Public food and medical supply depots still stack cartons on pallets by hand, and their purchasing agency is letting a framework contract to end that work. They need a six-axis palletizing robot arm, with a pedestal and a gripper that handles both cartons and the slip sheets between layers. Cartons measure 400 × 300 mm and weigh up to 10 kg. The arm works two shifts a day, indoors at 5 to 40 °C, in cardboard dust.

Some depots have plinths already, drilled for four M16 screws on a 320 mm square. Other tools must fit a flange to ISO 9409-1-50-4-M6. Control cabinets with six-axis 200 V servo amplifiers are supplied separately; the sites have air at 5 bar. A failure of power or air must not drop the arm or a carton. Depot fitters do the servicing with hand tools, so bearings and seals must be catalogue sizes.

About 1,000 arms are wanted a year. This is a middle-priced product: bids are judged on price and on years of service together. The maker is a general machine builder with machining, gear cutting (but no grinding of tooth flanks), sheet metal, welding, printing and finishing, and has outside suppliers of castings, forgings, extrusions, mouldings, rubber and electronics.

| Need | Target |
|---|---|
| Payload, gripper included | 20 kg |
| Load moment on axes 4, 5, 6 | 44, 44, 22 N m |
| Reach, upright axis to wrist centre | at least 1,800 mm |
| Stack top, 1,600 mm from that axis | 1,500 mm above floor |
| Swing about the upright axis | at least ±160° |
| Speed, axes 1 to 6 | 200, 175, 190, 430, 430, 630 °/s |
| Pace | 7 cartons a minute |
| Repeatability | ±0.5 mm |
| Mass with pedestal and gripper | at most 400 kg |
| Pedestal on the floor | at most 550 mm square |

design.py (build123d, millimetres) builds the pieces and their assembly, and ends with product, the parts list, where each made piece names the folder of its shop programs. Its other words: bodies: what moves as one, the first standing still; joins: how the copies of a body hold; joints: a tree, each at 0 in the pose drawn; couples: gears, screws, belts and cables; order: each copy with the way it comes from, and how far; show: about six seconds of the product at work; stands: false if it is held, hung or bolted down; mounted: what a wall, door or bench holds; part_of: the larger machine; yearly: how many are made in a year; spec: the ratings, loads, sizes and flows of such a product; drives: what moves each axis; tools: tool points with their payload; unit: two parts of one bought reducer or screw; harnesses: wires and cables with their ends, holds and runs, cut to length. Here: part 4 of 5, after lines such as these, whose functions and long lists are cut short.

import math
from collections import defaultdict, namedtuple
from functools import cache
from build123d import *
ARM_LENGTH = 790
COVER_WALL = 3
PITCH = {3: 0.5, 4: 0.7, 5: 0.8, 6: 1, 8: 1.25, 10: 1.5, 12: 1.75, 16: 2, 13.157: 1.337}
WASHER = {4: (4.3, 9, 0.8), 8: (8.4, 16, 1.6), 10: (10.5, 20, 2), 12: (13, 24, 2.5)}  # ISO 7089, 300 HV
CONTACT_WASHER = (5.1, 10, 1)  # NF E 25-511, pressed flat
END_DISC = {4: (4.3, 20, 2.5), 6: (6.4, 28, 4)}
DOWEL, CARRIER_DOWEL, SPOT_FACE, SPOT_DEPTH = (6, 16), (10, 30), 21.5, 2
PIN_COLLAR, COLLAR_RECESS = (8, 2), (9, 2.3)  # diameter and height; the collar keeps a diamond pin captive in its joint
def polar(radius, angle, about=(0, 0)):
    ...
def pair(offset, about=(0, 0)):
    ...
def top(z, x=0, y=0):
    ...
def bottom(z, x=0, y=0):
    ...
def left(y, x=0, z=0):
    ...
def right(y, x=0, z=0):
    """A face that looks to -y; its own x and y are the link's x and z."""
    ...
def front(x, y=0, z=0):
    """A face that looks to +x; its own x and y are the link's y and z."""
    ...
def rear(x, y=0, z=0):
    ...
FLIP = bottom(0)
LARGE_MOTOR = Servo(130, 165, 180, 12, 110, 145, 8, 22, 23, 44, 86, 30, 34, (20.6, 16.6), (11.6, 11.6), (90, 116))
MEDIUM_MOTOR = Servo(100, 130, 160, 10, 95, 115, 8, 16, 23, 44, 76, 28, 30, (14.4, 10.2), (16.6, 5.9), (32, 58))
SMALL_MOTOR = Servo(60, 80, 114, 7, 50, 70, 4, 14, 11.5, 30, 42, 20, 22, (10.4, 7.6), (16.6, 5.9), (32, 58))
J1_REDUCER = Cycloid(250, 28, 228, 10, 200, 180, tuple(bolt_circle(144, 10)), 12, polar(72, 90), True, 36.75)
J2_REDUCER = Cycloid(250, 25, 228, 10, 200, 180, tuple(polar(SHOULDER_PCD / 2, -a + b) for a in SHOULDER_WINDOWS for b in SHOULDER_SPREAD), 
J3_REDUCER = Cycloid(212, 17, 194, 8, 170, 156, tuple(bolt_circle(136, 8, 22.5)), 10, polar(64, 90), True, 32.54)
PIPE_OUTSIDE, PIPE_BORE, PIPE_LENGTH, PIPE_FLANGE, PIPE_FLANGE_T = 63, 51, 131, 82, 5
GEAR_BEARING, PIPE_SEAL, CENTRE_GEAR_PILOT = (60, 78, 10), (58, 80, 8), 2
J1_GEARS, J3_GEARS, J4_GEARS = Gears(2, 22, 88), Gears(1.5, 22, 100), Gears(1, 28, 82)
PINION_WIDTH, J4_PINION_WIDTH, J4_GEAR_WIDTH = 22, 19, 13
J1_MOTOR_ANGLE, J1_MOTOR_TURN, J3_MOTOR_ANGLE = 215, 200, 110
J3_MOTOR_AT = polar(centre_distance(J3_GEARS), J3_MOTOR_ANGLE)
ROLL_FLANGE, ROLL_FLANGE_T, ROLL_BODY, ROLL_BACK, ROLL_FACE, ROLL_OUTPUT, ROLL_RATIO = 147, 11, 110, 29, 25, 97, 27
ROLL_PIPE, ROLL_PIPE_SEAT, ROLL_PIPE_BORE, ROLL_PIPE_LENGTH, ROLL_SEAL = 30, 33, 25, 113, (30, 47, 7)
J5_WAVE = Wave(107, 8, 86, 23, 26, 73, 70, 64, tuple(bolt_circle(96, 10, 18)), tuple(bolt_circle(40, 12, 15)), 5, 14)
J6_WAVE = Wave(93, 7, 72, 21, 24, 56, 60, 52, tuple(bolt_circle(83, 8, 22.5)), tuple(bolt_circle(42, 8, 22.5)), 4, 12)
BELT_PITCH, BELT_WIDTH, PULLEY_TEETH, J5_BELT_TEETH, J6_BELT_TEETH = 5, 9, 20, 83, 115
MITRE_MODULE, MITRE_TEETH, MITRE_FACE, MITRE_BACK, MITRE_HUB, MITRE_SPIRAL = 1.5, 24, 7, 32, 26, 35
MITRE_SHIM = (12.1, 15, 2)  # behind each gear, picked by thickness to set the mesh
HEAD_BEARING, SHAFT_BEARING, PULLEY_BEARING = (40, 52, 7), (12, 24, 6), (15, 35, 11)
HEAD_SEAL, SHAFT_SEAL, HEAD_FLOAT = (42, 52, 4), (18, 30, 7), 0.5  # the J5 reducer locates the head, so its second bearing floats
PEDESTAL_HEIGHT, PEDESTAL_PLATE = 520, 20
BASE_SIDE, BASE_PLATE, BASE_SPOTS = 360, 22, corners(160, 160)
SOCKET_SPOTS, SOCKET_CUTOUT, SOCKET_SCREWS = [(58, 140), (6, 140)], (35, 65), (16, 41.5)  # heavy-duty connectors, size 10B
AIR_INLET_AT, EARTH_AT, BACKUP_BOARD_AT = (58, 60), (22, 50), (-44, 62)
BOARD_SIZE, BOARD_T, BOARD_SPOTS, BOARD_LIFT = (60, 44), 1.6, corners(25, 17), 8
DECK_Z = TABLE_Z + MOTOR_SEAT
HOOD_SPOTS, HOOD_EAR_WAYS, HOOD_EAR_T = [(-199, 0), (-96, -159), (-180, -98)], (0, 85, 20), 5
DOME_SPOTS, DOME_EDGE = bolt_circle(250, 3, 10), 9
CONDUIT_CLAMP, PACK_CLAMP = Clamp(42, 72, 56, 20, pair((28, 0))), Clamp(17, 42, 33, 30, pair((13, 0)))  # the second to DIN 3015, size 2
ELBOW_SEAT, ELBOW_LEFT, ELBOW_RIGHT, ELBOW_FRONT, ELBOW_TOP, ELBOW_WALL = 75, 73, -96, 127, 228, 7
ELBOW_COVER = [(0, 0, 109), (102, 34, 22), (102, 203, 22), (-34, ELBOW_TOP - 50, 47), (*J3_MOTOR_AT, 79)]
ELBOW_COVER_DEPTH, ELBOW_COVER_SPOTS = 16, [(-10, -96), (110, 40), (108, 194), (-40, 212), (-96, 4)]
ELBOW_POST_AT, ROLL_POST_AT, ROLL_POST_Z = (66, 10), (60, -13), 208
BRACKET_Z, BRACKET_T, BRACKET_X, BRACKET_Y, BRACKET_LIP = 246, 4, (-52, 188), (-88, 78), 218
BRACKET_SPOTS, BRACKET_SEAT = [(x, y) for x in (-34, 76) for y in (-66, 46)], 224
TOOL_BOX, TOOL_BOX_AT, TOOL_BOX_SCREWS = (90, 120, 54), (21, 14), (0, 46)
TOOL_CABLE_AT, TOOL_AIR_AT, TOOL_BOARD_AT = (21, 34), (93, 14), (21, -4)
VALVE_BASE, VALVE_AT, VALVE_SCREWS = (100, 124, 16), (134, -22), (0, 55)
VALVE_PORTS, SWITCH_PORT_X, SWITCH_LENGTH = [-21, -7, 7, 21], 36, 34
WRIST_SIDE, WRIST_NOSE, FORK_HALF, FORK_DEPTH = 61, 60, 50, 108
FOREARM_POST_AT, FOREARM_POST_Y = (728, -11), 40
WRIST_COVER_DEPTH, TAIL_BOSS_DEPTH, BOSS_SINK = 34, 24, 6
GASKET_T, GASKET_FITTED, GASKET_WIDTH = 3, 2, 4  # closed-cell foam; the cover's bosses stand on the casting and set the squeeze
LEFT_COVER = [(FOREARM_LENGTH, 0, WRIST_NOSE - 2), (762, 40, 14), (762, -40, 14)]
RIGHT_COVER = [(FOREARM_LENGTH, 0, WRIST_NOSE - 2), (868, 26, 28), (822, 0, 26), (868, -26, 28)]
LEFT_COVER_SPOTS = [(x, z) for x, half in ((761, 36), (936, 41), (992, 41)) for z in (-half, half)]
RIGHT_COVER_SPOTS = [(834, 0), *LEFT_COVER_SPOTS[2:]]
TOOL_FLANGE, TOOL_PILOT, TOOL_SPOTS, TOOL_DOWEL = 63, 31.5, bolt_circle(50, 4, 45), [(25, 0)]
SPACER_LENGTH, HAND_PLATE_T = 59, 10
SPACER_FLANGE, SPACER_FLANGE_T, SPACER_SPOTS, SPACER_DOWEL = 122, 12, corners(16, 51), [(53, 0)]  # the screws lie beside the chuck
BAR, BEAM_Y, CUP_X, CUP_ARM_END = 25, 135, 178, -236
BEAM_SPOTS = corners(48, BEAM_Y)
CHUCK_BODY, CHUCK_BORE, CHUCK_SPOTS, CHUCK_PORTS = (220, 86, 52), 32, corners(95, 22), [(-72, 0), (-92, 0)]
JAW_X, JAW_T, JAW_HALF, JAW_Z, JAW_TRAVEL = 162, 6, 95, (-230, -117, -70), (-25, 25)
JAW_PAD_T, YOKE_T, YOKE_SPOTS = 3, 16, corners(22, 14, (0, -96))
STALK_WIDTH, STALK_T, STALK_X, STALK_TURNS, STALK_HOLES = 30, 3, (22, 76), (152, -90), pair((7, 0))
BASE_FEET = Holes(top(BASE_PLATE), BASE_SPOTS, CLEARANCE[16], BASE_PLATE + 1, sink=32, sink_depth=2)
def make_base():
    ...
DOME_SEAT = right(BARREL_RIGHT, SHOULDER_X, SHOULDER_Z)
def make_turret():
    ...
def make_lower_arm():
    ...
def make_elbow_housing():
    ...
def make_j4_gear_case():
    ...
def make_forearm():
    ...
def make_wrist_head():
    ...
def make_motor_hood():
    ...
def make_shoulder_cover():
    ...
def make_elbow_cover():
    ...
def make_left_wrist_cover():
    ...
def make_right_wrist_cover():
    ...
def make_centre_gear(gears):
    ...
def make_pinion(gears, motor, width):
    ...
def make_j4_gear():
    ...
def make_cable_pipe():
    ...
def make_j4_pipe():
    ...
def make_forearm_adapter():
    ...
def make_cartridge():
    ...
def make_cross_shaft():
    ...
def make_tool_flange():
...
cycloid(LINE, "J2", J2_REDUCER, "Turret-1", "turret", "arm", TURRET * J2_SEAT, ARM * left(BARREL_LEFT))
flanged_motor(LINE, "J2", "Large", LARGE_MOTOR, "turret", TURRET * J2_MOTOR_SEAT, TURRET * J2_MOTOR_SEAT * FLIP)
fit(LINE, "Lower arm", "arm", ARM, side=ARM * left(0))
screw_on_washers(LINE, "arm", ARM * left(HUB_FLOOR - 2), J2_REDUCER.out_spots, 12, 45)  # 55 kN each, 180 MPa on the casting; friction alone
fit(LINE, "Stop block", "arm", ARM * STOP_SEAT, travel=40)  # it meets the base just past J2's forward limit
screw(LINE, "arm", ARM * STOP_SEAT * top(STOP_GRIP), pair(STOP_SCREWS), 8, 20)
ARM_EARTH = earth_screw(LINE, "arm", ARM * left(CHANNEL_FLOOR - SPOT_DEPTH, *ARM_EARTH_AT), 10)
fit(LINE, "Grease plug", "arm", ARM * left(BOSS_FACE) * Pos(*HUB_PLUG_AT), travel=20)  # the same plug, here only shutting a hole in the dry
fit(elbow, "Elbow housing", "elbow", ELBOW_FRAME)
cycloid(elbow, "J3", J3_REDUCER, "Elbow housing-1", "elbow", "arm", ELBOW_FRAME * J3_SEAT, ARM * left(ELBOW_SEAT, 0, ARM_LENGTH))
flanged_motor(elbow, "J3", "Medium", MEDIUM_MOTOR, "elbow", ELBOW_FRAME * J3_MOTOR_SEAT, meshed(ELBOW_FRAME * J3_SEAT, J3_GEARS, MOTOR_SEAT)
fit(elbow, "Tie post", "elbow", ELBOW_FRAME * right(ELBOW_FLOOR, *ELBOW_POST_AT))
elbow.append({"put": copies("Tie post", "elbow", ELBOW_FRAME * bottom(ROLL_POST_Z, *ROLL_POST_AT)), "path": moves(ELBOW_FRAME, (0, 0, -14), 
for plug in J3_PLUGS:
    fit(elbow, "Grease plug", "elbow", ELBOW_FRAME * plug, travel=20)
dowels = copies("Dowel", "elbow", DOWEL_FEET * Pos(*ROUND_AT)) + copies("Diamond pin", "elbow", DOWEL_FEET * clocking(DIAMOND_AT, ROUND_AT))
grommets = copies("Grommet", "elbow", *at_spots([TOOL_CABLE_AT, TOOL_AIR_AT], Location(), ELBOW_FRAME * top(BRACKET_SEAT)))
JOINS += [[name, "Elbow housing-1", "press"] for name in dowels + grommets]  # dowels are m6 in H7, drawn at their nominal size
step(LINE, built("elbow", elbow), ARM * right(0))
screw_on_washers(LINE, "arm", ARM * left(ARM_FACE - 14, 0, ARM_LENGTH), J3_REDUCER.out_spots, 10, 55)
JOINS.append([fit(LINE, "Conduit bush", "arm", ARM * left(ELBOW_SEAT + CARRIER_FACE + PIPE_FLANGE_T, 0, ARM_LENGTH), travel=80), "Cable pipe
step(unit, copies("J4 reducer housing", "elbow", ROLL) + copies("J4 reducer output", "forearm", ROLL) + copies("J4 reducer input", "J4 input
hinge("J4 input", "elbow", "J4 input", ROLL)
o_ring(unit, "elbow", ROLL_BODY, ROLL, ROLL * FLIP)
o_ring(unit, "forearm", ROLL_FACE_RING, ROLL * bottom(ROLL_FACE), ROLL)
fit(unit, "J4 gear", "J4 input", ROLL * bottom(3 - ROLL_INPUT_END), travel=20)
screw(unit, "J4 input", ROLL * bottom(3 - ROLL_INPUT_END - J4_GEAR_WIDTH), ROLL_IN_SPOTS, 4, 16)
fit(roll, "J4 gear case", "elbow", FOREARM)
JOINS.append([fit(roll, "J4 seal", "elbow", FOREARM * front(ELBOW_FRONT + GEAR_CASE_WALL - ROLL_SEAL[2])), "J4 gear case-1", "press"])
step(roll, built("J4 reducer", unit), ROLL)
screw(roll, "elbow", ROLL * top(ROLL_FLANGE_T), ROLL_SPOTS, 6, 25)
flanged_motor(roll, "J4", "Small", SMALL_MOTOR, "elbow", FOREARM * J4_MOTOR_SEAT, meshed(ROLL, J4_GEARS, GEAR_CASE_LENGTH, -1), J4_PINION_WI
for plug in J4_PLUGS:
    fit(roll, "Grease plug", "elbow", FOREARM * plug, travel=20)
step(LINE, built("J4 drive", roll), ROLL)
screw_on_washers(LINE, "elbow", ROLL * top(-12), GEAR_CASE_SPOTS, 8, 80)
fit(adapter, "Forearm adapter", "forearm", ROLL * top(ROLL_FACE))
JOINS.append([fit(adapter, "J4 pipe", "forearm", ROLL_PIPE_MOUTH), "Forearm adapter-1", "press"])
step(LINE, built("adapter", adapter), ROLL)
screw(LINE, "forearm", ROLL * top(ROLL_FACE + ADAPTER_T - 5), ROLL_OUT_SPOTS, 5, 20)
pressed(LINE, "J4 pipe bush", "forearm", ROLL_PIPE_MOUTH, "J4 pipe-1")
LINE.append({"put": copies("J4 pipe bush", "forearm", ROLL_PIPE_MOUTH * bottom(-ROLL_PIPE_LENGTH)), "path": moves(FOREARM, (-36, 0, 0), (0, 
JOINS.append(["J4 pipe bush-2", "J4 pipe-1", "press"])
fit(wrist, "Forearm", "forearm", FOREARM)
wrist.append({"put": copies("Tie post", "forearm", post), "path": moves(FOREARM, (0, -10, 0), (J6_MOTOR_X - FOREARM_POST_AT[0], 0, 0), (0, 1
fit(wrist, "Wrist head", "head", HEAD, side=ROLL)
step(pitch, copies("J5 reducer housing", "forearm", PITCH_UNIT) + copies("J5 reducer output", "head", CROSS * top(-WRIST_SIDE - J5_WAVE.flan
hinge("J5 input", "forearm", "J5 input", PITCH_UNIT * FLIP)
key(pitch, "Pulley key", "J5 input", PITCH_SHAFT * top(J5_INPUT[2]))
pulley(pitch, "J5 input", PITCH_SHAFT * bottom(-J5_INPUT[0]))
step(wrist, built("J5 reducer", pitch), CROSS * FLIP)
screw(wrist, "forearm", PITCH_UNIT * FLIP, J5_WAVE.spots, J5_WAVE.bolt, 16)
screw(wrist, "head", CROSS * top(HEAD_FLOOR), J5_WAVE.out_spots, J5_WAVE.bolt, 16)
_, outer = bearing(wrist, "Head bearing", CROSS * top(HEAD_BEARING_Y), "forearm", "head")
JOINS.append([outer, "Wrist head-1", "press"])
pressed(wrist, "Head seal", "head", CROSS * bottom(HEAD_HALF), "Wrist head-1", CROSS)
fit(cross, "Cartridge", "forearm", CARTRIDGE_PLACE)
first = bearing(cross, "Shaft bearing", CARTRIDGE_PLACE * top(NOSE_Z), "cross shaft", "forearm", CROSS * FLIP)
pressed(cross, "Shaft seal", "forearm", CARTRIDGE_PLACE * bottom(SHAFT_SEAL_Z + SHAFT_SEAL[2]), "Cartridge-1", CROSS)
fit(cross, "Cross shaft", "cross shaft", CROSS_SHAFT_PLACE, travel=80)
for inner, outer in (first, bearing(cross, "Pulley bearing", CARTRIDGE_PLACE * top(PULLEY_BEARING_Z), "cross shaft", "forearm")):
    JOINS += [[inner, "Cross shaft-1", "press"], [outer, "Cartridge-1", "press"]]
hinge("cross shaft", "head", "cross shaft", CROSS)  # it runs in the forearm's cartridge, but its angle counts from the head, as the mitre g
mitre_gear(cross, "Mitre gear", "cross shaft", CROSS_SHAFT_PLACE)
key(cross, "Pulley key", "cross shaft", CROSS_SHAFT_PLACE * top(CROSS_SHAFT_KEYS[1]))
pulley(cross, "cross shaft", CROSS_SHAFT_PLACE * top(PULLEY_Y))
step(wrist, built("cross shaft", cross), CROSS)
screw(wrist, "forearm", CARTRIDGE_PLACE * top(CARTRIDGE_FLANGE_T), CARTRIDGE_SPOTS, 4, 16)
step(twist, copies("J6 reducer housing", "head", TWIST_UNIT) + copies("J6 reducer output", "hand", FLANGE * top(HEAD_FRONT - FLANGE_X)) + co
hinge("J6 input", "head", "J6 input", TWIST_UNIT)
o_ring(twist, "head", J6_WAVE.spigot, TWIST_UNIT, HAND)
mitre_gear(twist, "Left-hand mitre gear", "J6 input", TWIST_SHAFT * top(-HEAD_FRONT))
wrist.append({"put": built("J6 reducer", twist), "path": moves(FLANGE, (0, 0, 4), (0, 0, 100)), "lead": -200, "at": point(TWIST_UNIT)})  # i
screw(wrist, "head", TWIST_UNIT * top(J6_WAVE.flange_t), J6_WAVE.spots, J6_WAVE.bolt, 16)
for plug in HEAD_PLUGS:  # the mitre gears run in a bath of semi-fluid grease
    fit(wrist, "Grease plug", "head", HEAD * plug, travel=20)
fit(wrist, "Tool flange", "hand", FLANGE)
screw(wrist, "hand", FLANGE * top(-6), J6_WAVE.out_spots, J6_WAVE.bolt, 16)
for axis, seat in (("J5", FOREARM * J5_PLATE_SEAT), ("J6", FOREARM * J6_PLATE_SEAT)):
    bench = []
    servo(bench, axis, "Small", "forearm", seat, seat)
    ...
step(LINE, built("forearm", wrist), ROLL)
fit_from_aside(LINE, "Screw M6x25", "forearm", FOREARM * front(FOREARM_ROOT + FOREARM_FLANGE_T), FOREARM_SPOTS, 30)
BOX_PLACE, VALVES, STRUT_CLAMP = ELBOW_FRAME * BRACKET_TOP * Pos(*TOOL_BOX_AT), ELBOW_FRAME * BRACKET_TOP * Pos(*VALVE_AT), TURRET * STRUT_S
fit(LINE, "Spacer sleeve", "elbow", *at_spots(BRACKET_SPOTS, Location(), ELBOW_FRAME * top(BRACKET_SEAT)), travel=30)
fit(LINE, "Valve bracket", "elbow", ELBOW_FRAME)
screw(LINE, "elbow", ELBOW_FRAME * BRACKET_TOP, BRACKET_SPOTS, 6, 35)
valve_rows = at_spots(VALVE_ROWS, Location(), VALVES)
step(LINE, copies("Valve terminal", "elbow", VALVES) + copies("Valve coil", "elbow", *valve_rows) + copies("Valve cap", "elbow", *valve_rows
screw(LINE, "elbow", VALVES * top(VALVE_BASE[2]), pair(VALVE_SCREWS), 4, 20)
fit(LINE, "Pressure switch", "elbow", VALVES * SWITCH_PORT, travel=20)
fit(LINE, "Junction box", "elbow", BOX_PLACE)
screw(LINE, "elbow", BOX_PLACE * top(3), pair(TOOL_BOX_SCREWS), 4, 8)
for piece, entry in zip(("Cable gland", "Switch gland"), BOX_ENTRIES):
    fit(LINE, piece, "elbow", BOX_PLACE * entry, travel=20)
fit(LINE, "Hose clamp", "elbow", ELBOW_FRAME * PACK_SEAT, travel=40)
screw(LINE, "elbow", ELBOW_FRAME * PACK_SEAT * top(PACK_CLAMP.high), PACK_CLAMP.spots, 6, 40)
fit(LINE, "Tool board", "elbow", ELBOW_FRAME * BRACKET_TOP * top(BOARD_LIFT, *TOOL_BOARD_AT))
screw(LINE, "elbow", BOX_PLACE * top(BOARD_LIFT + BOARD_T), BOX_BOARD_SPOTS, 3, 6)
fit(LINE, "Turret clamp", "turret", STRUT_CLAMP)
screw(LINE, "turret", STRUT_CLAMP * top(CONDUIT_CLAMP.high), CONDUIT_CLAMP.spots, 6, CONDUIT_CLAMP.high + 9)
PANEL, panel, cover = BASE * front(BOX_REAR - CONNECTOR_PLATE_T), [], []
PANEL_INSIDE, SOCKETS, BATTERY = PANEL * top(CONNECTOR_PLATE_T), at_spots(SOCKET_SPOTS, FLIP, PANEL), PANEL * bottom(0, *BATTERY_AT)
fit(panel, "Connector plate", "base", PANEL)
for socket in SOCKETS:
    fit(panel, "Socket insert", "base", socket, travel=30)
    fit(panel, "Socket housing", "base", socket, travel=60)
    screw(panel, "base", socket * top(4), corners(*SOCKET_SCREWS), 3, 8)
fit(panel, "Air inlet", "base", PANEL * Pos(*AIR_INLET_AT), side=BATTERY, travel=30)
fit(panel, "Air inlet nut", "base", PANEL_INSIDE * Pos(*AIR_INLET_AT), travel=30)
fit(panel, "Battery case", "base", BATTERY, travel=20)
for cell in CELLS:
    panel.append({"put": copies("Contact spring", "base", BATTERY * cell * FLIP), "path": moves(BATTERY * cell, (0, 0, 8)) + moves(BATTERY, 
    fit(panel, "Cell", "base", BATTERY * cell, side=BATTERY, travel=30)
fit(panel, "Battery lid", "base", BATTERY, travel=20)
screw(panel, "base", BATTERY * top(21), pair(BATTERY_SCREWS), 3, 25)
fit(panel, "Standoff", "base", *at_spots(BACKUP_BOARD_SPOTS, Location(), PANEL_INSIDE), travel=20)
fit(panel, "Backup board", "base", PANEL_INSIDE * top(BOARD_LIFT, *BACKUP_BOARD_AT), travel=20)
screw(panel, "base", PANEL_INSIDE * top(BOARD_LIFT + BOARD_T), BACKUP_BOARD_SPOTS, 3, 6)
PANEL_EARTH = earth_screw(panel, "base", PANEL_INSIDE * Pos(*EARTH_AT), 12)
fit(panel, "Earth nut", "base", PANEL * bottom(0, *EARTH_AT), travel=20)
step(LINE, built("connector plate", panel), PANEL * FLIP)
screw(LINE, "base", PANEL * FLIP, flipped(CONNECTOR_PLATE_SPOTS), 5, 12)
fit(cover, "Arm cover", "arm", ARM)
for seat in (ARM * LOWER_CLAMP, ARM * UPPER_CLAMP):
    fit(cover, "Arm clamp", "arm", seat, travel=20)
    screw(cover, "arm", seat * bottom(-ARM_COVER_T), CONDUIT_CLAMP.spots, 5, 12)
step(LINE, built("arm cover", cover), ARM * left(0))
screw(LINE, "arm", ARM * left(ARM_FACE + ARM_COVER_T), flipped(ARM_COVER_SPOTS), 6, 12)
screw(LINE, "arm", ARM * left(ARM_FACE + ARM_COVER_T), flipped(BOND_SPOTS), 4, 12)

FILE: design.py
for piece, seat, spots, ear in (("Motor hood", TURRET * top(DECK_Z), HOOD_SPOTS, HOOD_EAR_T), ("Shoulder cover", TURRET * DOME_SEAT, DOME_SPOTS, COVER_WALL)):
    fit(LINE, piece, "turret", seat)
    screw(LINE, "turret", seat * top(ear), spots, 5, 12)
ELBOW_RIM, LEFT_RIM, RIGHT_RIM = ELBOW_FRAME * right(ELBOW_RIGHT), FOREARM * left(WRIST_SIDE), FOREARM * right(-WRIST_SIDE)
for gasket, piece, body, seat, bosses in (("Elbow gasket", "Elbow cover", "elbow", ELBOW_RIM, [(ELBOW_COVER_SPOTS, ELBOW_COVER_DEPTH, 20)]),
                                          ("Left gasket", "Left wrist cover", "forearm", LEFT_RIM, [(LEFT_COVER_SPOTS, WRIST_COVER_DEPTH, 40)]),
                                          ("Right gasket", "Right wrist cover", "forearm", RIGHT_RIM, [(RIGHT_COVER_SPOTS[1:], WRIST_COVER_DEPTH, 40), (RIGHT_COVER_SPOTS[:1], TAIL_BOSS_DEPTH, 30)])):
    fit(LINE, gasket, body, seat)
    fit(LINE, piece, body, seat * top(GASKET_FITTED))
    for spots, depth, length in bosses:
        screw_on_washers(LINE, body, seat * top(GASKET_FITTED + depth - BOSS_SINK), spots, 4, length)
JOINS.append([fit(LINE, "Motor collar", "elbow", ELBOW_RIM * top(GASKET_FITTED + ELBOW_COVER_DEPTH, *J3_MOTOR_AT) * Rot(0, 0, J3_MOTOR_ANGLE)), "Elbow cover-1", "glue"])  # self-adhesive

# ---------------------------------------------------------------- on site: pedestal (MAG fillet welds), arm, gripper
ROBOT, SITE, gripper = built("robot", LINE), [], []
fit(SITE, "Pedestal foot", "base", top(0))
fit(SITE, "Pedestal column", "base", top(PEDESTAL_PLATE))
fit(SITE, "Pedestal top", "base", top(PEDESTAL_HEIGHT - PEDESTAL_PLATE))
JOINS += [["Pedestal column-1", "Pedestal foot-1", "weld"], ["Pedestal top-1", "Pedestal column-1", "weld"]]
step(SITE, ROBOT, BASE)  # shimmed where the welded top is more than 0.2 out of flat; shims and floor anchors are not drawn
fit_from_aside(SITE, "Screw M16x40", "base", BASE * top(BASE_PLATE - BASE_FEET.sink_depth), BASE_SPOTS, 45)
for k, socket in enumerate(SOCKETS, 1):
    hood = fit(SITE, "Plug hood", "base", socket)
    for half in (socket, socket * Rot(0, 0, 180)):
        clip, = copies("Locking clip", "base", half)
        SITE.append({"put": [clip], "path": moves(half, (0, 27, 0), (250, 0, 0))})
        JOINS += [[clip, f"Socket housing-{k}", "clamp"], [clip, hood, "clamp"]]

BEAMS, CHUCK = HAND * top(BAR / 2 - SPACER_LENGTH), HAND * top(CHUCK_Z)
fit(gripper, "Gripper plate", "hand", CHUCK)
fit(gripper, "Gripper beam", "hand", *(BEAMS * Pos(-BEAM_LENGTH / 2, y) for y in (-BEAM_Y, BEAM_Y)), travel=20)
screw(gripper, "hand", CHUCK * FLIP, BEAM_SPOTS, 6, 20)
for side, face in ((-1, rear), (1, front)):
    fit(gripper, "Cup arm", "hand", BEAMS * Pos(side * CUP_X, CUP_ARM_END) * Rot(0, 0, 90), travel=40)
    screw(gripper, "hand", BEAMS * face(side * (CUP_X + BAR / 2)), pair((BEAM_Y, 0)), 8, 40)
    fit(gripper, "Suction cup", "hand", BEAMS * right(CUP_ARM_END, side * CUP_X), travel=20)
    fit(gripper, "Hose connector", "hand", BEAMS * top(BAR / 2, side * CUP_X, CUP_ARM_END + CUP_PORT) * Rot(0, 0, 90 * side), travel=20)
STALK_FEET = [BEAMS * top(BAR / 2, x, -BEAM_Y) for x in STALK_X]
STALKS = [foot * Rot(0, 0, turn) for foot, turn in zip(STALK_FEET, STALK_TURNS)]
SENSORS = [stalk * seat for stalk, seat in zip(STALKS, SENSOR_SEATS)]
for piece, foot, stalk, sensor in zip(("Short stalk", "Long stalk"), STALK_FEET, STALKS, SENSORS):
    bench = []
    fit(bench, piece, "hand", stalk)
    step(bench, copies("Sensor", "hand", sensor) + copies("Sensor lens", "hand", sensor), sensor * FLIP, 20)
    screw(bench, "hand", sensor * top(STALK_T), SENSOR_SPOTS, 4, 12)
    step(gripper, built(piece.lower(), bench), foot, 20)
    screw(gripper, "hand", foot * top(STALK_T), STALK_HOLES, 5, 12)
JAWS = {"right jaw": HAND, "left jaw": HAND * Rot(0, 0, 180)}
step(gripper, copies("Chuck body", "hand", CHUCK) + [copies("Chuck finger", jaw, frame * top(CHUCK_Z))[0] for jaw, frame in JAWS.items()], FLANGE)
screw(gripper, "hand", CHUCK * top(HAND_PLATE_T), CHUCK_SPOTS, 6, 20)
fit(gripper, "Lock valve", "hand", CHUCK, travel=40)  # it traps the air in the chuck if a hose bursts or the supply fails
for jaw, frame in JAWS.items():
    bench = []
    JOINS.append([fit(bench, "Jaw", jaw, frame * front(JAW_X)), fit(bench, "Jaw pad", jaw, frame * front(JAW_X - JAW_PAD_T), side=frame * rear(0), travel=20), "glue"])
    step(gripper, built(jaw, bench), frame * front(0))
    screw(gripper, jaw, frame * front(JAW_X + JAW_T), YOKE_SPOTS, 6, 16)
    JOINTS.append({"name": jaw, "type": "slide", "on": "hand", "moves": jaw, "at": point(CHUCK, 0, 0, -CHUCK_BODY[2] / 2), "axis": way(frame, 1, 0, 0), "range": list(JAW_TRAVEL)})
# The spacer stays on the arm; the gripper goes on and off it whole
# Its upper pin has the collar sunk in the spacer, so that the tool flange stays plain for other tools
dowelled(SITE, "Gripper spacer", "hand", FLANGE, top(SPACER_LENGTH) * clocking(*SPACER_DOWEL), bottom(COLLAR_RECESS[1]) * clocking(*TOOL_DOWEL))
screw(SITE, "hand", FLANGE * top(SPACER_LENGTH - 6.5), TOOL_SPOTS, 6, 60)
step(SITE, built("gripper", gripper), FLANGE)
screw(SITE, "hand", CHUCK * FLIP, SPACER_SPOTS, 6, 20)
fit(SITE, "Junction lid", "elbow", BOX_PLACE)
screw(SITE, "elbow", BOX_PLACE * top(TOOL_BOX[2] - 5), BOX_LID_SPOTS, 4, 16)
ORDER += SITE


# ================================================================ wiring
# Rails, all from the cabinet but the last:
#   200 V three-phase from the six-axis amplifier, power socket to each motor: J1 and J2 11 A, J3 6.5 A, J4 to J6 2.8 A
#   24 V brake supply, 3.5 A in all, power socket to each brake; the stop circuit in the cabinet cuts it with the amplifier
#   5 V encoder supply, 0.2 A each, signal socket to each encoder, beside a serial pair whose screen has a contact of its own at each end
#   24 V tool supply, 0.5 A, two outputs and three inputs, signal socket to the tool board, then two valves, two sensors and the pressure switch
#   6 V from four cells, 0.25 mA, over the backup board to each encoder
# Each motor, the connector plate, the base and the lower arm have an earth wire of their own, as thick as the phases beside it.
# The valve's spring shuts the jaws, so a stop or a power cut keeps the carton; the controller stops the arm when PRESSURE drops out, at 4.5 bar.
TOOL_OUTPUTS, TOOL_INPUTS = ["RELEASE", "VACUUM"], ["CARTON", "SHEET", "PRESSURE"]
TOOL_NETS = ["+24V", "0V", *TOOL_OUTPUTS, *TOOL_INPUTS]
Feed = namedtuple("Feed", "motor plugs wire mm2 amps brake_wire brake_amps")  # wire: AWG in the arm; mm2: from the cabinet
LARGE_FEED = Feed(LARGE_MOTOR, ("Deutsch 6", "M8 8"), 14, 4, 11, 18, 0.9)  # sealed, as the hood and the shoulder cover are open
MEDIUM_FEED = Feed(MEDIUM_MOTOR, ("Mini-Fit 2x3", "JST PA 7"), 18, 1.5, 6.5, 22, 0.7)
SMALL_FEED = Feed(SMALL_MOTOR, ("Micro-Fit 2x3", "JST PA 7"), 22, 0.75, 2.8, 24, 0.3)
FEEDS = {"J1": LARGE_FEED, "J2": LARGE_FEED, "J3": MEDIUM_FEED, "J4": SMALL_FEED, "J5": SMALL_FEED, "J6": SMALL_FEED}
CONDUIT = "grey conduit 32"
IN_FOREARM = {"after": "Tie post-5"}  # the wrist's harness is tied in and plugged on the bench, before its motors go in
HOSE = {"kind": "black PU hose 6x4", "d": 6}
DATA_PAIR = {"kind": "2x0.08 screened twisted-pair robot cable", "d": 2}
SENSOR_LEAD = {"kind": "3x0.14 robot cable", "d": 3.2}


def end(on, by, frame, **more):
    """frame: z is the way out, x the row of pins."""
    return {"on": on, "by": by, "at": point(frame), "out": way(frame), "row": way(frame, 1, 0, 0), **more}


def hold(frame, at, along, **how):
    return {**how, "at": point(frame, *at), "along": way(frame, *along)}


def run(*via, **how):
    return {"via": list(via), **how}


def led(frame, *points):
    return [point(frame, *p) for p in points]


def earth_ring(on, face, out):
    return {"on": on, "by": "ring M5", "at": point(face), "out": out, "row": way(face)}


def motor_cores(axis):
    """Net, AWG, colour, amps."""
    feed = FEEDS[axis]
    phases = [(f"{axis}_{phase}", feed.wire, f"600 V {colour}", feed.amps) for phase, colour in zip("UVW", ("red", "white", "black"))]
    return [*phases, ("PE", feed.wire, "green-yellow", 0), *((f"{axis}_BRAKE{pole}", feed.brake_wire, colour, feed.brake_amps) for pole, colour in (("+", "orange"), ("-", "violet")))]


def pins(name, count, block=0):
    """The contacts of an end come in like blocks, one for each axis."""
    return [(name, str(block * count + pin + 1)) for pin in range(count)]


def motor_plugs(harness, axis, **how):
    frame, place = MOTORS[axis]
    for name, plug, (x, y, z) in zip(("motor", "encoder"), FEEDS[axis].plugs, socket_mouths(FEEDS[axis].motor)):
        harness["ends"][f"{axis} {name}"] = end(frame, plug, place * Pos(x, y, z) * Rot(0, -90, 0), keyed="numbered sleeve and length", **how)
    return pins(f"{axis} motor", 6) + pins(f"{axis} encoder", 7)


def wire_axis(harness, axis, starts, ends):
    """Thirteen contacts at each end: motor and brake, the encoder's pair and screen, its supply, its backup."""
    ways = list(zip(starts, ends))
    singles = [*motor_cores(axis), (f"{axis}_5V", 24, "red", 0.2), (f"{axis}_0V", 24, "black", 0.2), ("VBAT", 26, "brown", 0.001), ("GND", 26, "grey", 0.001)]
    harness["wires"] += [[net, ".".join(a), ".".join(b), f"AWG{size} flex PTFE {colour}", amps] for (a, b), (net, size, colour, amps) in zip(ways[:6] + ways[9:], singles)]
    cores = [[f"{axis}_{net}", a[1], b[1], colour, 0.02] for (a, b), (net, colour) in zip(ways[6:9], (("DATA+", "white"), ("DATA-", "blue"), ("SCREEN", "screen")))]
    harness["cables"].append({**DATA_PAIR, "from": starts[6][0], "to": ends[6][0], "cores": cores})


# The arm's harness is threaded up from the base, plugs first. The wrist's two plugs come back through the J4 pipe and meet it under the elbow cover
WRIST_PLUGS = {"wrist power": ("Micro-Fit 2x6", 20), "wrist signal": ("Micro-Fit 2x7", -8)}
EARTHS = ["arm earth", "base earth", "earth"]  # on the power socket's last contacts
ARM_ENDS = {
    **{name: end(f"Socket insert-{k}", "lead", socket * bottom(-8), pins={str(pin + 1): point(socket, 4.6 * (pin % 6 - 2.5), 7 * (pin // 6 - 3), -8) for pin in range(42)}, fitted_in_place=True)
       for k, (name, socket) in enumerate(zip(("power", "signal"), SOCKETS), 1)},
    "earth": earth_ring(*PANEL_EARTH, way(BASE)),
    "base earth": earth_ring(*BASE_EARTH, way(BASE, 0, 1, 0)),
    "arm earth": earth_ring(*ARM_EARTH, way(ARM, 0, 0, -1)),
    "backup": {"board": "Backup board-1", "ref": "J2"},
    "air": end("Air inlet-1", "fitting", PANEL * top(19, *AIR_INLET_AT)),
    "valves": end("Valve terminal-1", "fitting", ELBOW_FRAME * BRACKET_TOP * bottom(0, *TOOL_AIR_AT)),
    "tool": {"board": "Tool board-1", "ref": "J1", "fitted_in_place": True},
}
WRIST_ENDS = {}
for name, (plug, x) in WRIST_PLUGS.items():
    mouth = ELBOW_FRAME * right(-52, x, 208.5)
    ARM_ENDS[name] = end("Elbow housing-1", plug, mouth, mates=f"Wrist.{name}")
    WRIST_ENDS[name] = end("Elbow housing-1", plug, mouth * FLIP, mates=f"Arm.{name}")
ARM_WIRES = [["PE", f"power.{pin}", f"{name}.1", f"AWG{feed.wire} flex PTFE green-yellow"] for pin, (name, feed) in enumerate(zip(EARTHS, (MEDIUM_FEED, LARGE_FEED, LARGE_FEED)), 40)]
ARM_WIRES += [[net, f"signal.{30 + pin}", f"tool.{pin}", f"AWG24 flex PTFE {colour}", 0.5] for pin, (net, colour) in enumerate(zip(TOOL_NETS, ("brown", "blue", "grey", "pink", "green", "yellow", "white")), 1)]

CLAMP_BORE = (0, 0, CONDUIT_CLAMP.high / 2)
ARM_HOLDS = {
    "base tie": hold(BASE, (-100, 0, 60), (1, 0, 0), tie="Long tie post-1"),
    "turret tie": hold(TURRET, (-63, 26, 416), (-3, 1, 3), tie="Tie post-1"),
    "window tie": hold(TURRET, (-134, 44, 377), (-5, 8, -1), tie="Tie post-2"),
    "strut": hold(STRUT_CLAMP, CLAMP_BORE, (0, 1, 0), by="Turret clamp-1"),
    "arm foot": hold(ARM * LOWER_CLAMP, CLAMP_BORE, (0, 1, 0), by="Arm clamp-1"),
    "arm fork": hold(ARM, (0, 166, 360), (0, 0, 1)),
    "arm head": hold(ARM * UPPER_CLAMP, CLAMP_BORE, (0, 1, 0), by="Arm clamp-2"),
    "J3 mouth": hold(ARM, (0, 146, ARM_LENGTH), (0, -1, 0)),  # the conduit ends in its bush, and the wires turn freely in it
    "elbow tie": hold(ELBOW_FRAME, (53, -65, 17), (1, 0, 2), tie="Tie post-3"),
}
# The ties are closed with J1 and J3 in the middle of their ranges. Only fine wires and 2 mm pairs twist there, over 250 mm along each axis: 740 and 660 degrees a metre, of the 900 that a pair bears.
# The air hose passes each tie in a slip sleeve and turns in its push-in fittings, so it takes no twist; the sleeves are not drawn
ARM_RUNS = [
    run("power", 120, *led(BASE, (-185, 45, 115)), "earth"),
    *(run(name, length, "base tie") for name, length in (("power", 195), ("signal", 185), ("backup", 160), ("air", 165))),
    run("base tie", 230, *led(BASE, (-130, 0, 90), (-115, 10, 170), (-95, -20, 200)), "base earth"),
    run("base tie", 530, *led(BASE, (-30, 0, 70), (4, 0, 140), (0, 0, 350)), *led(TURRET, (-24, 10, 388)), "turret tie", cover="grey braid"),
    run("turret tie", 72, *led(TURRET, (-64, 20, 448)), "J1 motor", cover="sleeve"),
    run("turret tie", 108, *led(TURRET, (-64, 28, 444), (-48, 24, 474)), "J1 encoder", cover="sleeve"),
    run("turret tie", 275, *led(TURRET, (-62, 14, 438), (-28, 0, 440), (0, -45, 438), (50, -74, 444), (80, -108, 450)), "J2 motor", cover="sleeve"),
    run("turret tie", 305, *led(TURRET, (-62, 14, 446), (-28, 0, 450), (0, -50, 448), (50, -84, 450), (78, -130, 456)), "J2 encoder", cover="sleeve"),
    run("turret tie", 120, *led(TURRET, (-96, 28, 418)), "window tie", cover="grey braid"),
    run("window tie", 128, *led(TURRET, (-163, 105, 360)), "strut", cover="grey braid"),
    run("strut", 660, *led(TURRET, (-85, 155, 275), (10, 178, 278), (85, 195, 325), (124, 202, 400), (142, 202, 540)), "arm foot", cover=CONDUIT),
    run("arm foot", 200, *led(ARM, (0, 166, 260)), "arm fork", cover="sleeve"),
    run("arm fork", 80, "arm earth"),
    run("arm fork", 270, *led(ARM, (0, 166, 560)), "arm head", cover="sleeve"),
    run("arm head", 310, *led(ARM, *((0, *polar(61, angle, (217, ARM_LENGTH - 61))) for angle in range(-45, 91, 27))), "J3 mouth", cover=CONDUIT),
    run("J3 mouth", 420, *led(ELBOW_FRAME, (0, -10, 0), (-8, -48, -4), (-36, -62, -30), (-20, -66, -68), (26, -66, -62), (40, -65, -16)), "elbow tie", cover="grey braid"),  # with a loop that takes part of the turn
    run("elbow tie", 85, "J3 motor"),
    run("elbow tie", 90, "J3 encoder"),
    run("elbow tie", 200, *led(ELBOW_FRAME, (82, -92, 105), (88, -100, 160)), "J4 motor"),
    run("elbow tie", 205, *led(ELBOW_FRAME, (66, -92, 105), (62, -102, 155)), "J4 encoder", cover="ties"),
    run("elbow tie", 350, *led(ELBOW_FRAME, (64, -30, 85), (50, 16, 130), (24, 34, 195), (21, 34, 255), (17, 24, 288)), "tool", cover="ties"),
    run("elbow tie", 285, *led(ELBOW_FRAME, (88, -30, 75), (94, 22, 125), (93, 16, 200)), "valves"),
    run("elbow tie", 250, *led(ELBOW_FRAME, (56, -95, 90), (36, -102, 150), (22, -94, 198)), "wrist power", cover="ties"),
    run("elbow tie", 265, *led(ELBOW_FRAME, (48, -100, 90), (18, -104, 152), (-6, -94, 198)), "wrist signal", cover="ties"),
]
WRIST_HOLDS = {
    "roll tie": hold(FOREARM, (ROLL_POST_AT[0], -2, 0), (1, 0, 0), tie="Tie post-4"),
    "forearm tie": hold(FOREARM, (FOREARM_POST_AT[0], 0, 0), (1, 0, 0), tie="Tie post-5", **IN_FOREARM),
}
WRIST_RUNS = [
    run("wrist power", 125, *led(ELBOW_FRAME, (18, -14, 190), (26, -4, 158)), "roll tie"),
    run("wrist signal", 140, *led(ELBOW_FRAME, (-4, -14, 194), (20, -6, 160)), "roll tie"),
    run("roll tie", 690, *led(FOREARM, (135, 0, 0), (240, 0, 0), (500, 0, -15)), "forearm tie", cover="grey braid"),
    run("forearm tie", 115, "J6 motor"),
    run("forearm tie", 110, "J6 encoder"),
    run("forearm tie", 180, *led(FOREARM, (792, -16, 37)), "J5 motor"),
    run("forearm tie", 180, *led(FOREARM, (792, 4, 37)), "J5 encoder"),
]
ARM_HARNESS = {"name": "Arm", "after": "Turret clamp-1", "ends": ARM_ENDS, "holds": ARM_HOLDS, "runs": ARM_RUNS, "wires": ARM_WIRES, "cables": [{**HOSE, "from": "air", "to": "valves"}]}
WRIST_HARNESS = {"name": "Wrist", "after": "@forearm", "ends": WRIST_ENDS, "holds": WRIST_HOLDS, "runs": WRIST_RUNS, "wires": [], "cables": []}
for k, axis in enumerate(FEEDS):
    sockets = pins("power", 6, k) + pins("signal", 5, k) + pins("backup", 2, k)
    if axis in ("J5", "J6"):
        inline = pins("wrist power", 6, k - 4) + pins("wrist signal", 7, k - 4)
        wire_axis(ARM_HARNESS, axis, sockets, inline)
        wire_axis(WRIST_HARNESS, axis, inline, motor_plugs(WRIST_HARNESS, axis, **IN_FOREARM))
    else:
        wire_axis(ARM_HARNESS, axis, sockets, motor_plugs(ARM_HARNESS, axis))

AIR_LINES = {**{name: (f"Hose connector-{k + 1}", PLACES["Hose connector"][k] * HOSE_MOUTH) for k, name in enumerate(("left cup", "right cup"))},
             **{name: ("Lock valve-1", CHUCK * mouth) for name, mouth in zip(("close", "open"), LOCK_VALVE_MOUTHS)}}
TOOL_SENSORS = [("Sensor-1", SENSORS[0] * SENSOR_BACK * FLIP), ("Sensor-2", SENSORS[1] * SENSOR_BACK * FLIP), ("Pressure switch-1", VALVES * SWITCH_PORT * rear(-6, 0, SWITCH_LENGTH - 5))]

TOOL_ENDS = {"valves": {"board": "Tool board-1", "ref": "J2", "fitted_in_place": True}}
TOOL_WIRES, TOOL_CABLES = [], []
for (name, (on, mouth)), y in zip(AIR_LINES.items(), VALVE_PORTS):
    TOOL_ENDS[f"{name} port"] = end("Valve terminal-1", "fitting", VALVES * front(VALVE_BASE[0] / 2, y, VALVE_BASE[2] / 2))
    TOOL_ENDS[name] = end(on, "fitting", mouth)
    TOOL_CABLES.append({**HOSE, "from": f"{name} port", "to": name})
for k, output in enumerate(TOOL_OUTPUTS):
    coil = f"{output.lower()} coil"
    TOOL_ENDS[coil] = end(f"Valve coil-{k + 1}", "screw", valve_rows[k] * top(VALVE_BASE[2] + 30, -25), pitch=4, fitted_in_place=True)
    TOOL_WIRES += [[net, f"valves.{2 * k + pin}", f"{coil}.{pin}", f"AWG24 {colour}", 0.07] for pin, net, colour in ((1, output, "red"), (2, "0V", "black"))]
for k, (signal, (on, tail)) in enumerate(zip(TOOL_INPUTS, TOOL_SENSORS)):
    sensor = f"{signal.lower()} sensor"
    TOOL_ENDS[sensor] = end(on, "lead", tail)
    TOOL_ENDS[f"{sensor} plug"] = {"board": "Tool board-1", "ref": f"J{k + 3}", "fitted_in_place": True, "keyed": "numbered sleeve"}
    TOOL_CABLES.append({**SENSOR_LEAD, "from": f"{sensor} plug", "to": sensor,
                        "cores": [[net, str(pin), str(pin), colour, 0.03] for pin, (net, colour) in enumerate((("SENSOR_24V", "brown"), ("0V", "blue"), (signal, "black")), 1)]})
TOOL_HOLDS = {
    "gland": hold(BOX_PLACE * BOX_ENTRIES[0], (0, 0, 7), (0, 0, 1), by="Cable gland-1"),
    "pack head": hold(ELBOW_FRAME * PACK_SEAT, (0, 0, PACK_CLAMP.high / 2), (0, 1, 0), by="Hose clamp-1"),
    "beam tie": hold(BEAMS, (-100, BEAM_Y - 22, 0), (1, 0, 0), tie="Gripper beam-2"),
    "stalk tie": hold(STALKS[1], (30, 0, STALK_T + 7), (1, 0, 0), tie="Long stalk-1"),
}
TOOL_RUNS = [
    run("valves", 85, *led(ELBOW_FRAME, (34, 30, 290)), "gland"),
    run("carton sensor plug", 135, *led(ELBOW_FRAME, (15, 5, 294), (28, 44, 286)), "gland"),
    run("sheet sensor plug", 125, *led(ELBOW_FRAME, (30, 3, 294), (34, 42, 284)), "gland"),
    run("gland", 160, *led(ELBOW_FRAME, (112, 44, 298), (116, -20, 314)), "release coil", cover="braid"),
    run("gland", 105, *led(ELBOW_FRAME, (108, 44, 296), (109, 20, 312)), "vacuum coil", cover="braid"),
    run("gland", 205, *led(ELBOW_FRAME, (160, 40, 280), (212, 4, 272)), "pack head"),
    *(run(f"{name} port", length, "pack head") for name, length in zip(AIR_LINES, (95, 86, 80, 77))),
    # The hose pack takes two loose turns round the forearm and half a turn round the flange; all three wrist axes share that slack
    run("pack head", 2120, *led(FOREARM, (292, 72, 65), (282, 88, -20), (268, 55, -115), (268, -20, -150), (280, -95, -80), (296, -88, 20), (312, -25, 74), (334, 50, 60)),
        *led(FOREARM, (385, 70, -9), (435, 56, -42), (484, 30, -64), (522, -12, -69), (560, -50, -52), (595, -68, -18), (630, -68, 20), (665, -46, 53), (700, -10, 70), (765, 62, 70), (830, 110, 20), (900, 116, -45)),
        *led(HAND, (15, -120, 20), (-80, -100, 12), (-150, -30, 0), (-160, 60, -15), (-140, 105, -40)), "beam tie", cover="spiral"),
    run("beam tie", 120, "close"),
    run("beam tie", 120, "open"),
    run("beam tie", 445, *led(HAND, (30, 108, -46), (82, 40, -44), (80, -70, -34), (76, -125, -16)), "stalk tie", cover="spiral"),
    run("stalk tie", 270, *led(HAND, (30, -208, -20)), "left cup"),
    run("stalk tie", 115, *led(HAND, (105, -205, -18)), "right cup"),
    run("stalk tie", 215, *led(HAND, (45, -215, -30), (-20, -250, -70)), "carton sensor"),
    run("stalk tie", 265, *led(HAND, (100, -212, -26), (150, -210, -115), (192, -190, -150)), "sheet sensor"),
]
SWITCH_HARNESS = {
    "name": "Switch", "after": "@gripper", "cables": [TOOL_CABLES.pop()],
    "ends": {"pressure sensor plug": TOOL_ENDS.pop("pressure sensor plug"), "pressure sensor": TOOL_ENDS.pop("pressure sensor")},
    "holds": {"gland": hold(BOX_PLACE * BOX_ENTRIES[1], (0, 0, 7), (0, 0, 1), by="Switch gland-1"),
              **{name: hold(ELBOW_FRAME, (x, BRACKET_Y[1] + BRACKET_T + 2, z), (4, 0, 1), by="tape", on="Valve bracket-1") for name, x, z in (("rear pad", -30, 223), ("front pad", 70, 240))}},
    "runs": [run("pressure sensor plug", 124, *led(ELBOW_FRAME, (34, 5, 290), (14, 42, 284)), "gland"),
             run("gland", 130, *led(ELBOW_FRAME, (-68, 58, 266), (-64, 80, 228)), "rear pad"),
             run("rear pad", 103, "front pad"),
             run("front pad", 99, "pressure sensor")],
}

HARNESSES = [
    {"name": "Battery", "after": "Backup board-1", "ends": {"cells": end("Battery case-1", "lead", BATTERY * bottom(-6), pitch=3), "board": {"board": "Backup board-1", "ref": "J1"}},
     "runs": [run("cells", 100, *led(BASE, (-180, -56, 110)), "board")], "wires": [["CELLS", "cells.1", "board.1", "AWG24 red", 0.01], ["GND", "cells.2", "board.2", "AWG24 black", 0.01]]},
    WRIST_HARNESS,
    ARM_HARNESS,
    {"name": "Gripper", "after": "@gripper", "ends": TOOL_ENDS, "holds": TOOL_HOLDS, "runs": TOOL_RUNS, "wires": TOOL_WIRES, "cables": TOOL_CABLES},
    SWITCH_HARNESS,
]
POWER_CORES = [[net, pin, pin, f"{colour} {feed.mm2 if size == feed.wire else 0.75} mm2", amps] for k, (axis, feed) in enumerate(FEEDS.items()) for (_, pin), (net, size, colour, amps) in zip(pins("plug", 6, k), motor_cores(axis))]
POWER_CORES += [["PE", str(pin), str(pin), f"green-yellow {LARGE_FEED.mm2} mm2", 0] for pin, _ in enumerate(EARTHS, 40)]
CABINET_CABLES = {"Power": {"kind": "black 39x0.75 screened power cable", "d": 22, "cores": POWER_CORES}, "Signal": {"kind": "grey 42x0.25 screened twisted-pair cable", "d": 16}}  # the hoods' glands grip the screens
for k, (name, cable) in enumerate(CABINET_CABLES.items()):
    y, floor = SOCKET_SPOTS[k][0], cable["d"] / 2 - PEDESTAL_HEIGHT
    ends = {"plug": end(f"Socket housing-{k + 1}", "heavy-duty", SOCKETS[k] * PLUG_GLAND * top(PLUG_GLAND_LENGTH), drawn=f"Plug hood-{k + 1}", keyed="coding pins"),
            "cabinet": {"by": "open", "at": point(BASE, -500, y, floor), "out": way(BASE, 1, 0, 0)}}
    HARNESSES.append({"name": name, "ends": ends, "runs": [run("plug", 735, *led(BASE, (-285, y, floor + 200), (-340, y, floor + 45)), "cabinet")], "cables": [{**cable, "from": "plug", "to": "cabinet"}]})


# ================================================================ the product
def placed(name, piece):
    return [place * piece for place in PLACES[name]]


def made(folder, material, finish):
    return {"folder": folder, "material": material, "finish": finish}


def bought(what, material, finish, grams, threads=(), **more):
    return {"bought": what, "material": material, "finish": finish, "grams": grams, **more} | ({"threads": threads} if threads else {})


def thread(male, size, start, end, pitch=None):
    return {"male": male, "d": size, "pitch": pitch or PITCH[size], "from": list(start), "to": list(end)}


def female(threads):
    return [thread(False, size, (*spot, z), (*spot, z + depth)) for spots, size, z, depth in threads for spot in spots]


YELLOW, YELLOW_PLASTIC, GREY = "#e4df28 paint", "#e4df28 plastic", "#c3c8d6 paint"
LARGE_SERVO = "AC servo motor 130 frame, 200 V 2.5 kW, 10 N m, 5000 rpm, 24 V spring brake 12 N m, absolute encoder"
MEDIUM_SERVO = "AC servo motor 100 frame, 200 V 1.2 kW, 4.5 N m, 5000 rpm, 24 V spring brake 8 N m, absolute encoder"
SMALL_SERVO = "AC servo motor 60 frame, 200 V 400 W, 1.27 N m, 6000 rpm, 24 V spring brake 1.3 N m, absolute encoder"
# Tilt: what the main bearings take in starts and stops; twice that in an emergency stop
J1_UNIT = f"hollow cycloidal reducer, sealed unit 100 with main bearings, {J1_REDUCER.ratio} to 1, 980 N m, tilt 2450 N m"
J2_UNIT = f"cycloidal reducer, sealed unit 160 with main bearings and input gear, {J2_REDUCER.ratio} to 1, 1600 N m"
J3_UNIT = f"hollow cycloidal reducer, sealed unit 50 with main bearings, {J3_REDUCER.ratio} to 1, 490 N m"
J4_UNIT = f"hollow cycloidal reducer, sealed unit 10 with main bearings, {ROLL_RATIO} to 1, 98 N m, tilt 686 N m"
J5_UNIT = "strain wave reducer, high-torque unit 25 with input shaft and crossed roller bearing, oil filled, 80 to 1, 82 N m"
J6_UNIT = "strain wave reducer, high-torque unit 20 with input shaft and crossed roller bearing, 50 to 1, 33 N m"
MITRE_GEAR = "spiral mitre gear, {} hand, module 1.5, 24 teeth, hardened and lapped, bore 12, keyway"
MITRE_THREADS = [thread(False, 4, (0, J6_WAVE.shaft / 2, MITRE_SCREW_Z), (0, MITRE_HUB / 2, MITRE_SCREW_Z))]
CHUCK_UNIT = "wide parallel air gripper, two cylinders 32 x 50 with rack and pinion, 290 N a jaw at 5 bar"

if __name__ == "__main__":
    assembly = Compound(children=[
        *placed("Pedestal foot", make_pedestal_foot()),  # Pedestal foot
        *placed("Pedestal column", make_pedestal_column()),  # Pedestal column
        *placed("Pedestal top", make_pedestal_top()),  # Pedestal top
        *placed("Base", make_base()),  # Base
        *placed("Turret", make_turret()),  # Turret
        *placed("Lower arm", make_lower_arm()),  # Lower arm
        *placed("Elbow housing", make_elbow_housing()),  # Elbow housing
        *placed("J4 gear case", make_j4_gear_case()),  # J4 gear case
        *placed("Forearm", make_forearm()),  # Forearm
        *placed("Wrist head", make_wrist_head()),  # Wrist head
        *placed("Motor hood", make_motor_hood()),  # Motor hood
        *placed("Shoulder cover", make_shoulder_cover()),  # Shoulder cover
        *placed("Elbow cover", make_elbow_cover()),  # Elbow cover
        *placed("Left wrist cover", make_left_wrist_cover()),  # Left wrist cover
        *placed("Right wrist cover", make_right_wrist_cover()),  # Right wrist cover
        *placed("J1 centre gear", make_centre_gear(J1_GEARS)),  # J1 centre gear
        *placed("J3 centre gear", make_centre_gear(J3_GEARS)),  # J3 centre gear
        *placed("J4 gear", make_j4_gear()),  # J4 gear
        *placed("J1 pinion", make_pinion(J1_GEARS, LARGE_MOTOR, PINION_WIDTH)),  # J1 pinion
        *placed("J3 pinion", make_pinion(J3_GEARS, MEDIUM_MOTOR, PINION_WIDTH)),  # J3 pinion
        *placed("J4 pinion", make_pinion(J4_GEARS, SMALL_MOTOR, J4_PINION_WIDTH)),  # J4 pinion
        *placed("Cable pipe", make_cable_pipe()),  # Cable pipe
        *placed("J4 pipe", make_j4_pipe()),  # J4 pipe
        *placed("Forearm adapter", make_forearm_adapter()),  # Forearm adapter
        *placed("Cartridge", make_cartridge()),  # Cartridge
        *placed("Cross shaft", make_cross_shaft()),  # Cross shaft
        *placed("Tool flange", make_tool_flange()),  # Tool flange
        *placed("Connector plate", make_connector_plate()),  # Connector plate
        *placed("Motor plate", make_motor_plate()),  # Motor plate
        *placed("Arm cover", make_arm_cover()),  # Arm cover
        *placed("Valve bracket", make_valve_bracket()),  # Valve bracket
        *placed("Gripper spacer", make_gripper_spacer()),  # Gripper spacer
        *placed("Gripper plate", make_gripper_plate()),  # Gripper plate
        *placed("Gripper beam", make_gripper_beam()),  # Gripper beam
        *placed("Cup arm", make_cup_arm()),  # Cup arm
        *placed("Jaw", make_jaw()),  # Jaw
        *placed("Jaw pad", make_jaw_pad()),  # Jaw pad
        *placed("Short stalk", make_short_stalk()),  # Short stalk
        *placed("Long stalk", make_long_stalk()),  # Long stalk
        *placed("Left gasket", make_gasket(LEFT_COVER)),  # Left gasket
        *placed("Right gasket", make_gasket(RIGHT_COVER)),  # Right gasket
        *placed("Elbow gasket", make_gasket(ELBOW_COVER)),  # Elbow gasket
        *placed("Motor collar", make_motor_collar()),  # Motor collar
        *placed("Backup board", make_board()),  # Backup board
        *placed("Tool board", make_board()),  # Tool board
        *placed("Large motor frame", make_motor_frame(LARGE_MOTOR)),  # Large motor frame
        *placed("Large motor stator", make_motor_stator(LARGE_MOTOR)),  # Large motor stator
        *placed("Large motor rotor", make_motor_rotor(LARGE_MOTOR)),  # Large motor rotor
        *placed("Large motor brake", make_motor_brake(LARGE_MOTOR)),  # Large motor brake
        *placed("Large motor encoder", make_motor_encoder(LARGE_MOTOR)),  # Large motor encoder
        *placed("Medium motor frame", make_motor_frame(MEDIUM_MOTOR)),  # Medium motor frame
        *placed("Medium motor stator", make_motor_stator(MEDIUM_MOTOR)),  # Medium motor stator
        *placed("Medium motor rotor", make_motor_rotor(MEDIUM_MOTOR)),  # Medium motor rotor
        *placed("Medium motor brake", make_motor_brake(MEDIUM_MOTOR)),  # Medium motor brake
        *placed("Medium motor encoder", make_motor_encoder(MEDIUM_MOTOR)),  # Medium motor encoder
        *placed("Small motor frame", make_motor_frame(SMALL_MOTOR)),  # Small motor frame
        *placed("Small motor stator", make_motor_stator(SMALL_MOTOR)),  # Small motor stator
        *placed("Small motor rotor", make_motor_rotor(SMALL_MOTOR)),  # Small motor rotor
        *placed("Small motor brake", make_motor_brake(SMALL_MOTOR)),  # Small motor brake
        *placed("Small motor encoder", make_motor_encoder(SMALL_MOTOR)),  # Small motor encoder
        *placed("J1 reducer case", make_reducer_case(J1_REDUCER)),  # J1 reducer case
        *placed("J1 reducer carrier", make_reducer_carrier(J1_REDUCER)),  # J1 reducer carrier
        *placed("J1 reducer input", make_sun_sleeve()),  # J1 reducer input
        *placed("J2 reducer case", make_reducer_case(J2_REDUCER)),  # J2 reducer case
        *placed("J2 reducer carrier", make_reducer_carrier(J2_REDUCER)),  # J2 reducer carrier
        *placed("J2 reducer input", make_input_gear()),  # J2 reducer input
        *placed("J3 reducer case", make_reducer_case(J3_REDUCER)),  # J3 reducer case
        *placed("J3 reducer carrier", make_reducer_carrier(J3_REDUCER)),  # J3 reducer carrier
        *placed("J3 reducer input", make_sun_sleeve()),  # J3 reducer input
        *placed("J4 reducer housing", make_roll_housing()),  # J4 reducer housing
        *placed("J4 reducer output", make_roll_output()),  # J4 reducer output
        *placed("J4 reducer input", make_roll_input()),  # J4 reducer input
        *placed("J5 reducer housing", make_wave_housing(J5_WAVE)),  # J5 reducer housing
        *placed("J5 reducer output", make_wave_output(J5_WAVE)),  # J5 reducer output
        *placed("J5 reducer input", make_wave_input(J5_WAVE, *J5_INPUT)),  # J5 reducer input
        *placed("J6 reducer housing", make_wave_housing(J6_WAVE)),  # J6 reducer housing
        *placed("J6 reducer output", make_wave_output(J6_WAVE)),  # J6 reducer output
        *placed("J6 reducer input", make_wave_input(J6_WAVE, *J6_INPUT)),  # J6 reducer input
        *placed("Gear bearing inner ring", make_inner_ring(GEAR_BEARING)),  # Gear bearing inner ring
        *placed("Gear bearing outer ring", make_outer_ring(GEAR_BEARING)),  # Gear bearing outer ring
        *placed("Head bearing inner ring", make_inner_ring(HEAD_BEARING)),  # Head bearing inner ring
        *placed("Head bearing outer ring", make_outer_ring(HEAD_BEARING)),  # Head bearing outer ring
        *placed("Shaft bearing inner ring", make_inner_ring(SHAFT_BEARING)),  # Shaft bearing inner ring
        *placed("Shaft bearing outer ring", make_outer_ring(SHAFT_BEARING)),  # Shaft bearing outer ring
        *placed("Pulley bearing inner ring", make_inner_ring(PULLEY_BEARING)),  # Pulley bearing inner ring
        *placed("Pulley bearing outer ring", make_outer_ring(PULLEY_BEARING)),  # Pulley bearing outer ring
        *placed("Pipe seal", make_shaft_seal(PIPE_SEAL)),  # Pipe seal
        *placed("J4 seal", make_shaft_seal(ROLL_SEAL)),  # J4 seal
        *placed("Head seal", make_shaft_seal(HEAD_SEAL)),  # Head seal
        *placed("Shaft seal", make_shaft_seal(SHAFT_SEAL)),  # Shaft seal
        *placed("O-ring 204", make_o_ring(204, 3)),  # O-ring 204
        *placed("O-ring 174", make_o_ring(174, 3)),  # O-ring 174
        *placed("O-ring 110", make_o_ring(110, 1.5)),  # O-ring 110
        *placed("O-ring 95", make_o_ring(95, 1.5)),  # O-ring 95
        *placed("O-ring 63", make_o_ring(63, 1.5)),  # O-ring 63
        *placed("O-ring 60", make_o_ring(60, 1.5)),  # O-ring 60
        *placed("O-ring 50", make_o_ring(50, 1.5)),  # O-ring 50
        *placed("Pulley", make_pulley()),  # Pulley
        *placed("J5 belt", make_belt(J5_BELT_TEETH)),  # J5 belt
        *placed("J6 belt", make_belt(J6_BELT_TEETH)),  # J6 belt
        *placed("Mitre gear", make_mitre_gear(1)),  # Mitre gear
        *placed("Left-hand mitre gear", make_mitre_gear(-1)),  # Left-hand mitre gear
        *placed("Mitre shim", make_ring(*MITRE_SHIM)),  # Mitre shim
        *placed("Key", make_key(J6_WAVE.shaft)),  # Key
        *placed("Pulley key", make_key(SMALL_MOTOR.shaft)),  # Pulley key
        *placed("Set screw", make_set_screw(4, 6)),  # Set screw
        *placed("Grease plug", make_set_screw(10, 10)),  # Grease plug
        *placed("Dowel", make_dowel(*DOWEL)),  # Dowel

        *placed("Diamond pin", make_diamond_pin(*DOWEL, PIN_COLLAR)),  # Diamond pin
        *placed("Carrier dowel", make_diamond_pin(*CARRIER_DOWEL)),  # Carrier dowel
        *placed("Washer M4", make_ring(*END_DISC[4])),  # Washer M4
        *placed("Washer M6", make_ring(*END_DISC[6])),  # Washer M6
        *placed("Plain washer M4", make_ring(*WASHER[4])),  # Plain washer M4
        *placed("Plain washer M8", make_ring(*WASHER[8])),  # Plain washer M8
        *placed("Plain washer M10", make_ring(*WASHER[10])),  # Plain washer M10
        *placed("Plain washer M12", make_ring(*WASHER[12])),  # Plain washer M12
        *placed("Spacer sleeve", make_ring(6.4, 12, BRACKET_Z - BRACKET_SEAT)),  # Spacer sleeve
        *placed("Tie post", make_standoff(6, 10, 70, 9)),  # Tie post
        *placed("Long tie post", make_standoff(6, 10, 160, 9)),  # Long tie post
        *placed("Standoff", make_standoff(3, 5.5, BOARD_LIFT, 4)),  # Standoff
        *placed("Buffer", make_buffer()),  # Buffer
        *placed("Stop block", make_stop_block()),  # Stop block
        *placed("Grommet", make_grommet()),  # Grommet
        *placed("Conduit bush", make_conduit_bush()),  # Conduit bush
        *placed("Pipe bush", make_pipe_bush(PIPE_BORE)),  # Pipe bush
        *placed("J4 pipe bush", make_pipe_bush(ROLL_PIPE_BORE)),  # J4 pipe bush
        *placed("Turret clamp", make_clamp(CONDUIT_CLAMP)),  # Turret clamp
        *placed("Arm clamp", make_clamp(CONDUIT_CLAMP, CLAMP_THREADS)),  # Arm clamp
        *placed("Hose clamp", make_clamp(PACK_CLAMP)),  # Hose clamp
        *placed("Locking clip", make_locking_clip()),  # Locking clip
        *placed("Socket housing", make_socket_housing()),  # Socket housing
        *placed("Socket insert", make_socket_insert()),  # Socket insert
        *placed("Plug hood", make_plug_hood()),  # Plug hood
        *placed("Battery case", make_battery_case()),  # Battery case
        *placed("Battery lid", make_battery_lid()),  # Battery lid
        *placed("Contact spring", make_ring(*CONTACT_SPRING)),  # Contact spring
        *placed("Cell", make_ring(0, 14.5, CELL_LENGTH)),  # Cell
        *placed("Air inlet", make_bulkhead_union()),  # Air inlet
        *placed("Contact washer", make_ring(*CONTACT_WASHER)),  # Contact washer
        *placed("Earth nut", make_nut(5, 8, 4.7)),  # Earth nut
        *placed("Air inlet nut", make_nut(14, 17, 4)),  # Air inlet nut
        *placed("Junction box", make_junction_box()),  # Junction box
        *placed("Cable gland", make_cable_gland(*GLANDS[0])),  # Cable gland
        *placed("Switch gland", make_cable_gland(*GLANDS[1])),  # Switch gland
        *placed("Junction lid", make_junction_lid()),  # Junction lid
        *placed("Valve terminal", make_valve_base()),  # Valve terminal
        *placed("Valve coil", make_valve_coil()),  # Valve coil
        *placed("Valve cap", make_valve_cap()),  # Valve cap
        *placed("Pressure switch", make_pressure_switch()),  # Pressure switch
        *placed("Lock valve", make_lock_valve()),  # Lock valve
        *placed("Hose connector", make_hose_connector()),  # Hose connector
        *placed("Suction cup", make_suction_cup()),  # Suction cup
        *placed("Chuck body", make_chuck_body()),  # Chuck body
        *placed("Chuck finger", make_chuck_finger()),  # Chuck finger
        *placed("Sensor", make_sensor()),  # Sensor
        *placed("Sensor lens", make_sensor_lens()),  # Sensor lens
        *placed("Screw M3x6", make_cap_screw(3, 6)),  # Screw M3x6
        *placed("Screw M3x8", make_cap_screw(3, 8)),  # Screw M3x8
        *placed("Screw M3x25", make_cap_screw(3, 25)),  # Screw M3x25
        *placed("Screw M4x8", make_cap_screw(4, 8)),  # Screw M4x8
        *placed("Screw M4x12", make_cap_screw(4, 12)),  # Screw M4x12
        *placed("Screw M4x16", make_cap_screw(4, 16)),  # Screw M4x16
        *placed("Screw M4x20", make_cap_screw(4, 20)),  # Screw M4x20
        *placed("Screw M4x30", make_cap_screw(4, 30)),  # Screw M4x30
        *placed("Screw M4x40", make_cap_screw(4, 40)),  # Screw M4x40
        *placed("Screw M5x10", make_cap_screw(5, 10)),  # Screw M5x10
        *placed("Screw M5x12", make_cap_screw(5, 12)),  # Screw M5x12
        *placed("Screw M5x16", make_cap_screw(5, 16)),  # Screw M5x16
        *placed("Screw M5x20", make_cap_screw(5, 20)),  # Screw M5x20
        *placed("Screw M5x25", make_cap_screw(5, 25)),  # Screw M5x25
        *placed("Screw M6x12", make_cap_screw(6, 12)),  # Screw M6x12
        *placed("Screw M6x16", make_cap_screw(6, 16)),  # Screw M6x16
        *placed("Screw M6x20", make_cap_screw(6, 20)),  # Screw M6x20
        *placed("Screw M6x25", make_cap_screw(6, 25)),  # Screw M6x25
        *placed("Screw M6x35", make_cap_screw(6, 35)),  # Screw M6x35
        *placed("Screw M6x40", make_cap_screw(6, 40)),  # Screw M6x40
        *placed("Screw M6x60", make_cap_screw(6, 60)),  # Screw M6x60
        *placed("Screw M6x65", make_cap_screw(6, 65)),  # Screw M6x65
        *placed("Screw M8x20", make_cap_screw(8, 20)),  # Screw M8x20
        *placed("Screw M8x25", make_cap_screw(8, 25)),  # Screw M8x25
        *placed("Screw M8x40", make_cap_screw(8, 40)),  # Screw M8x40
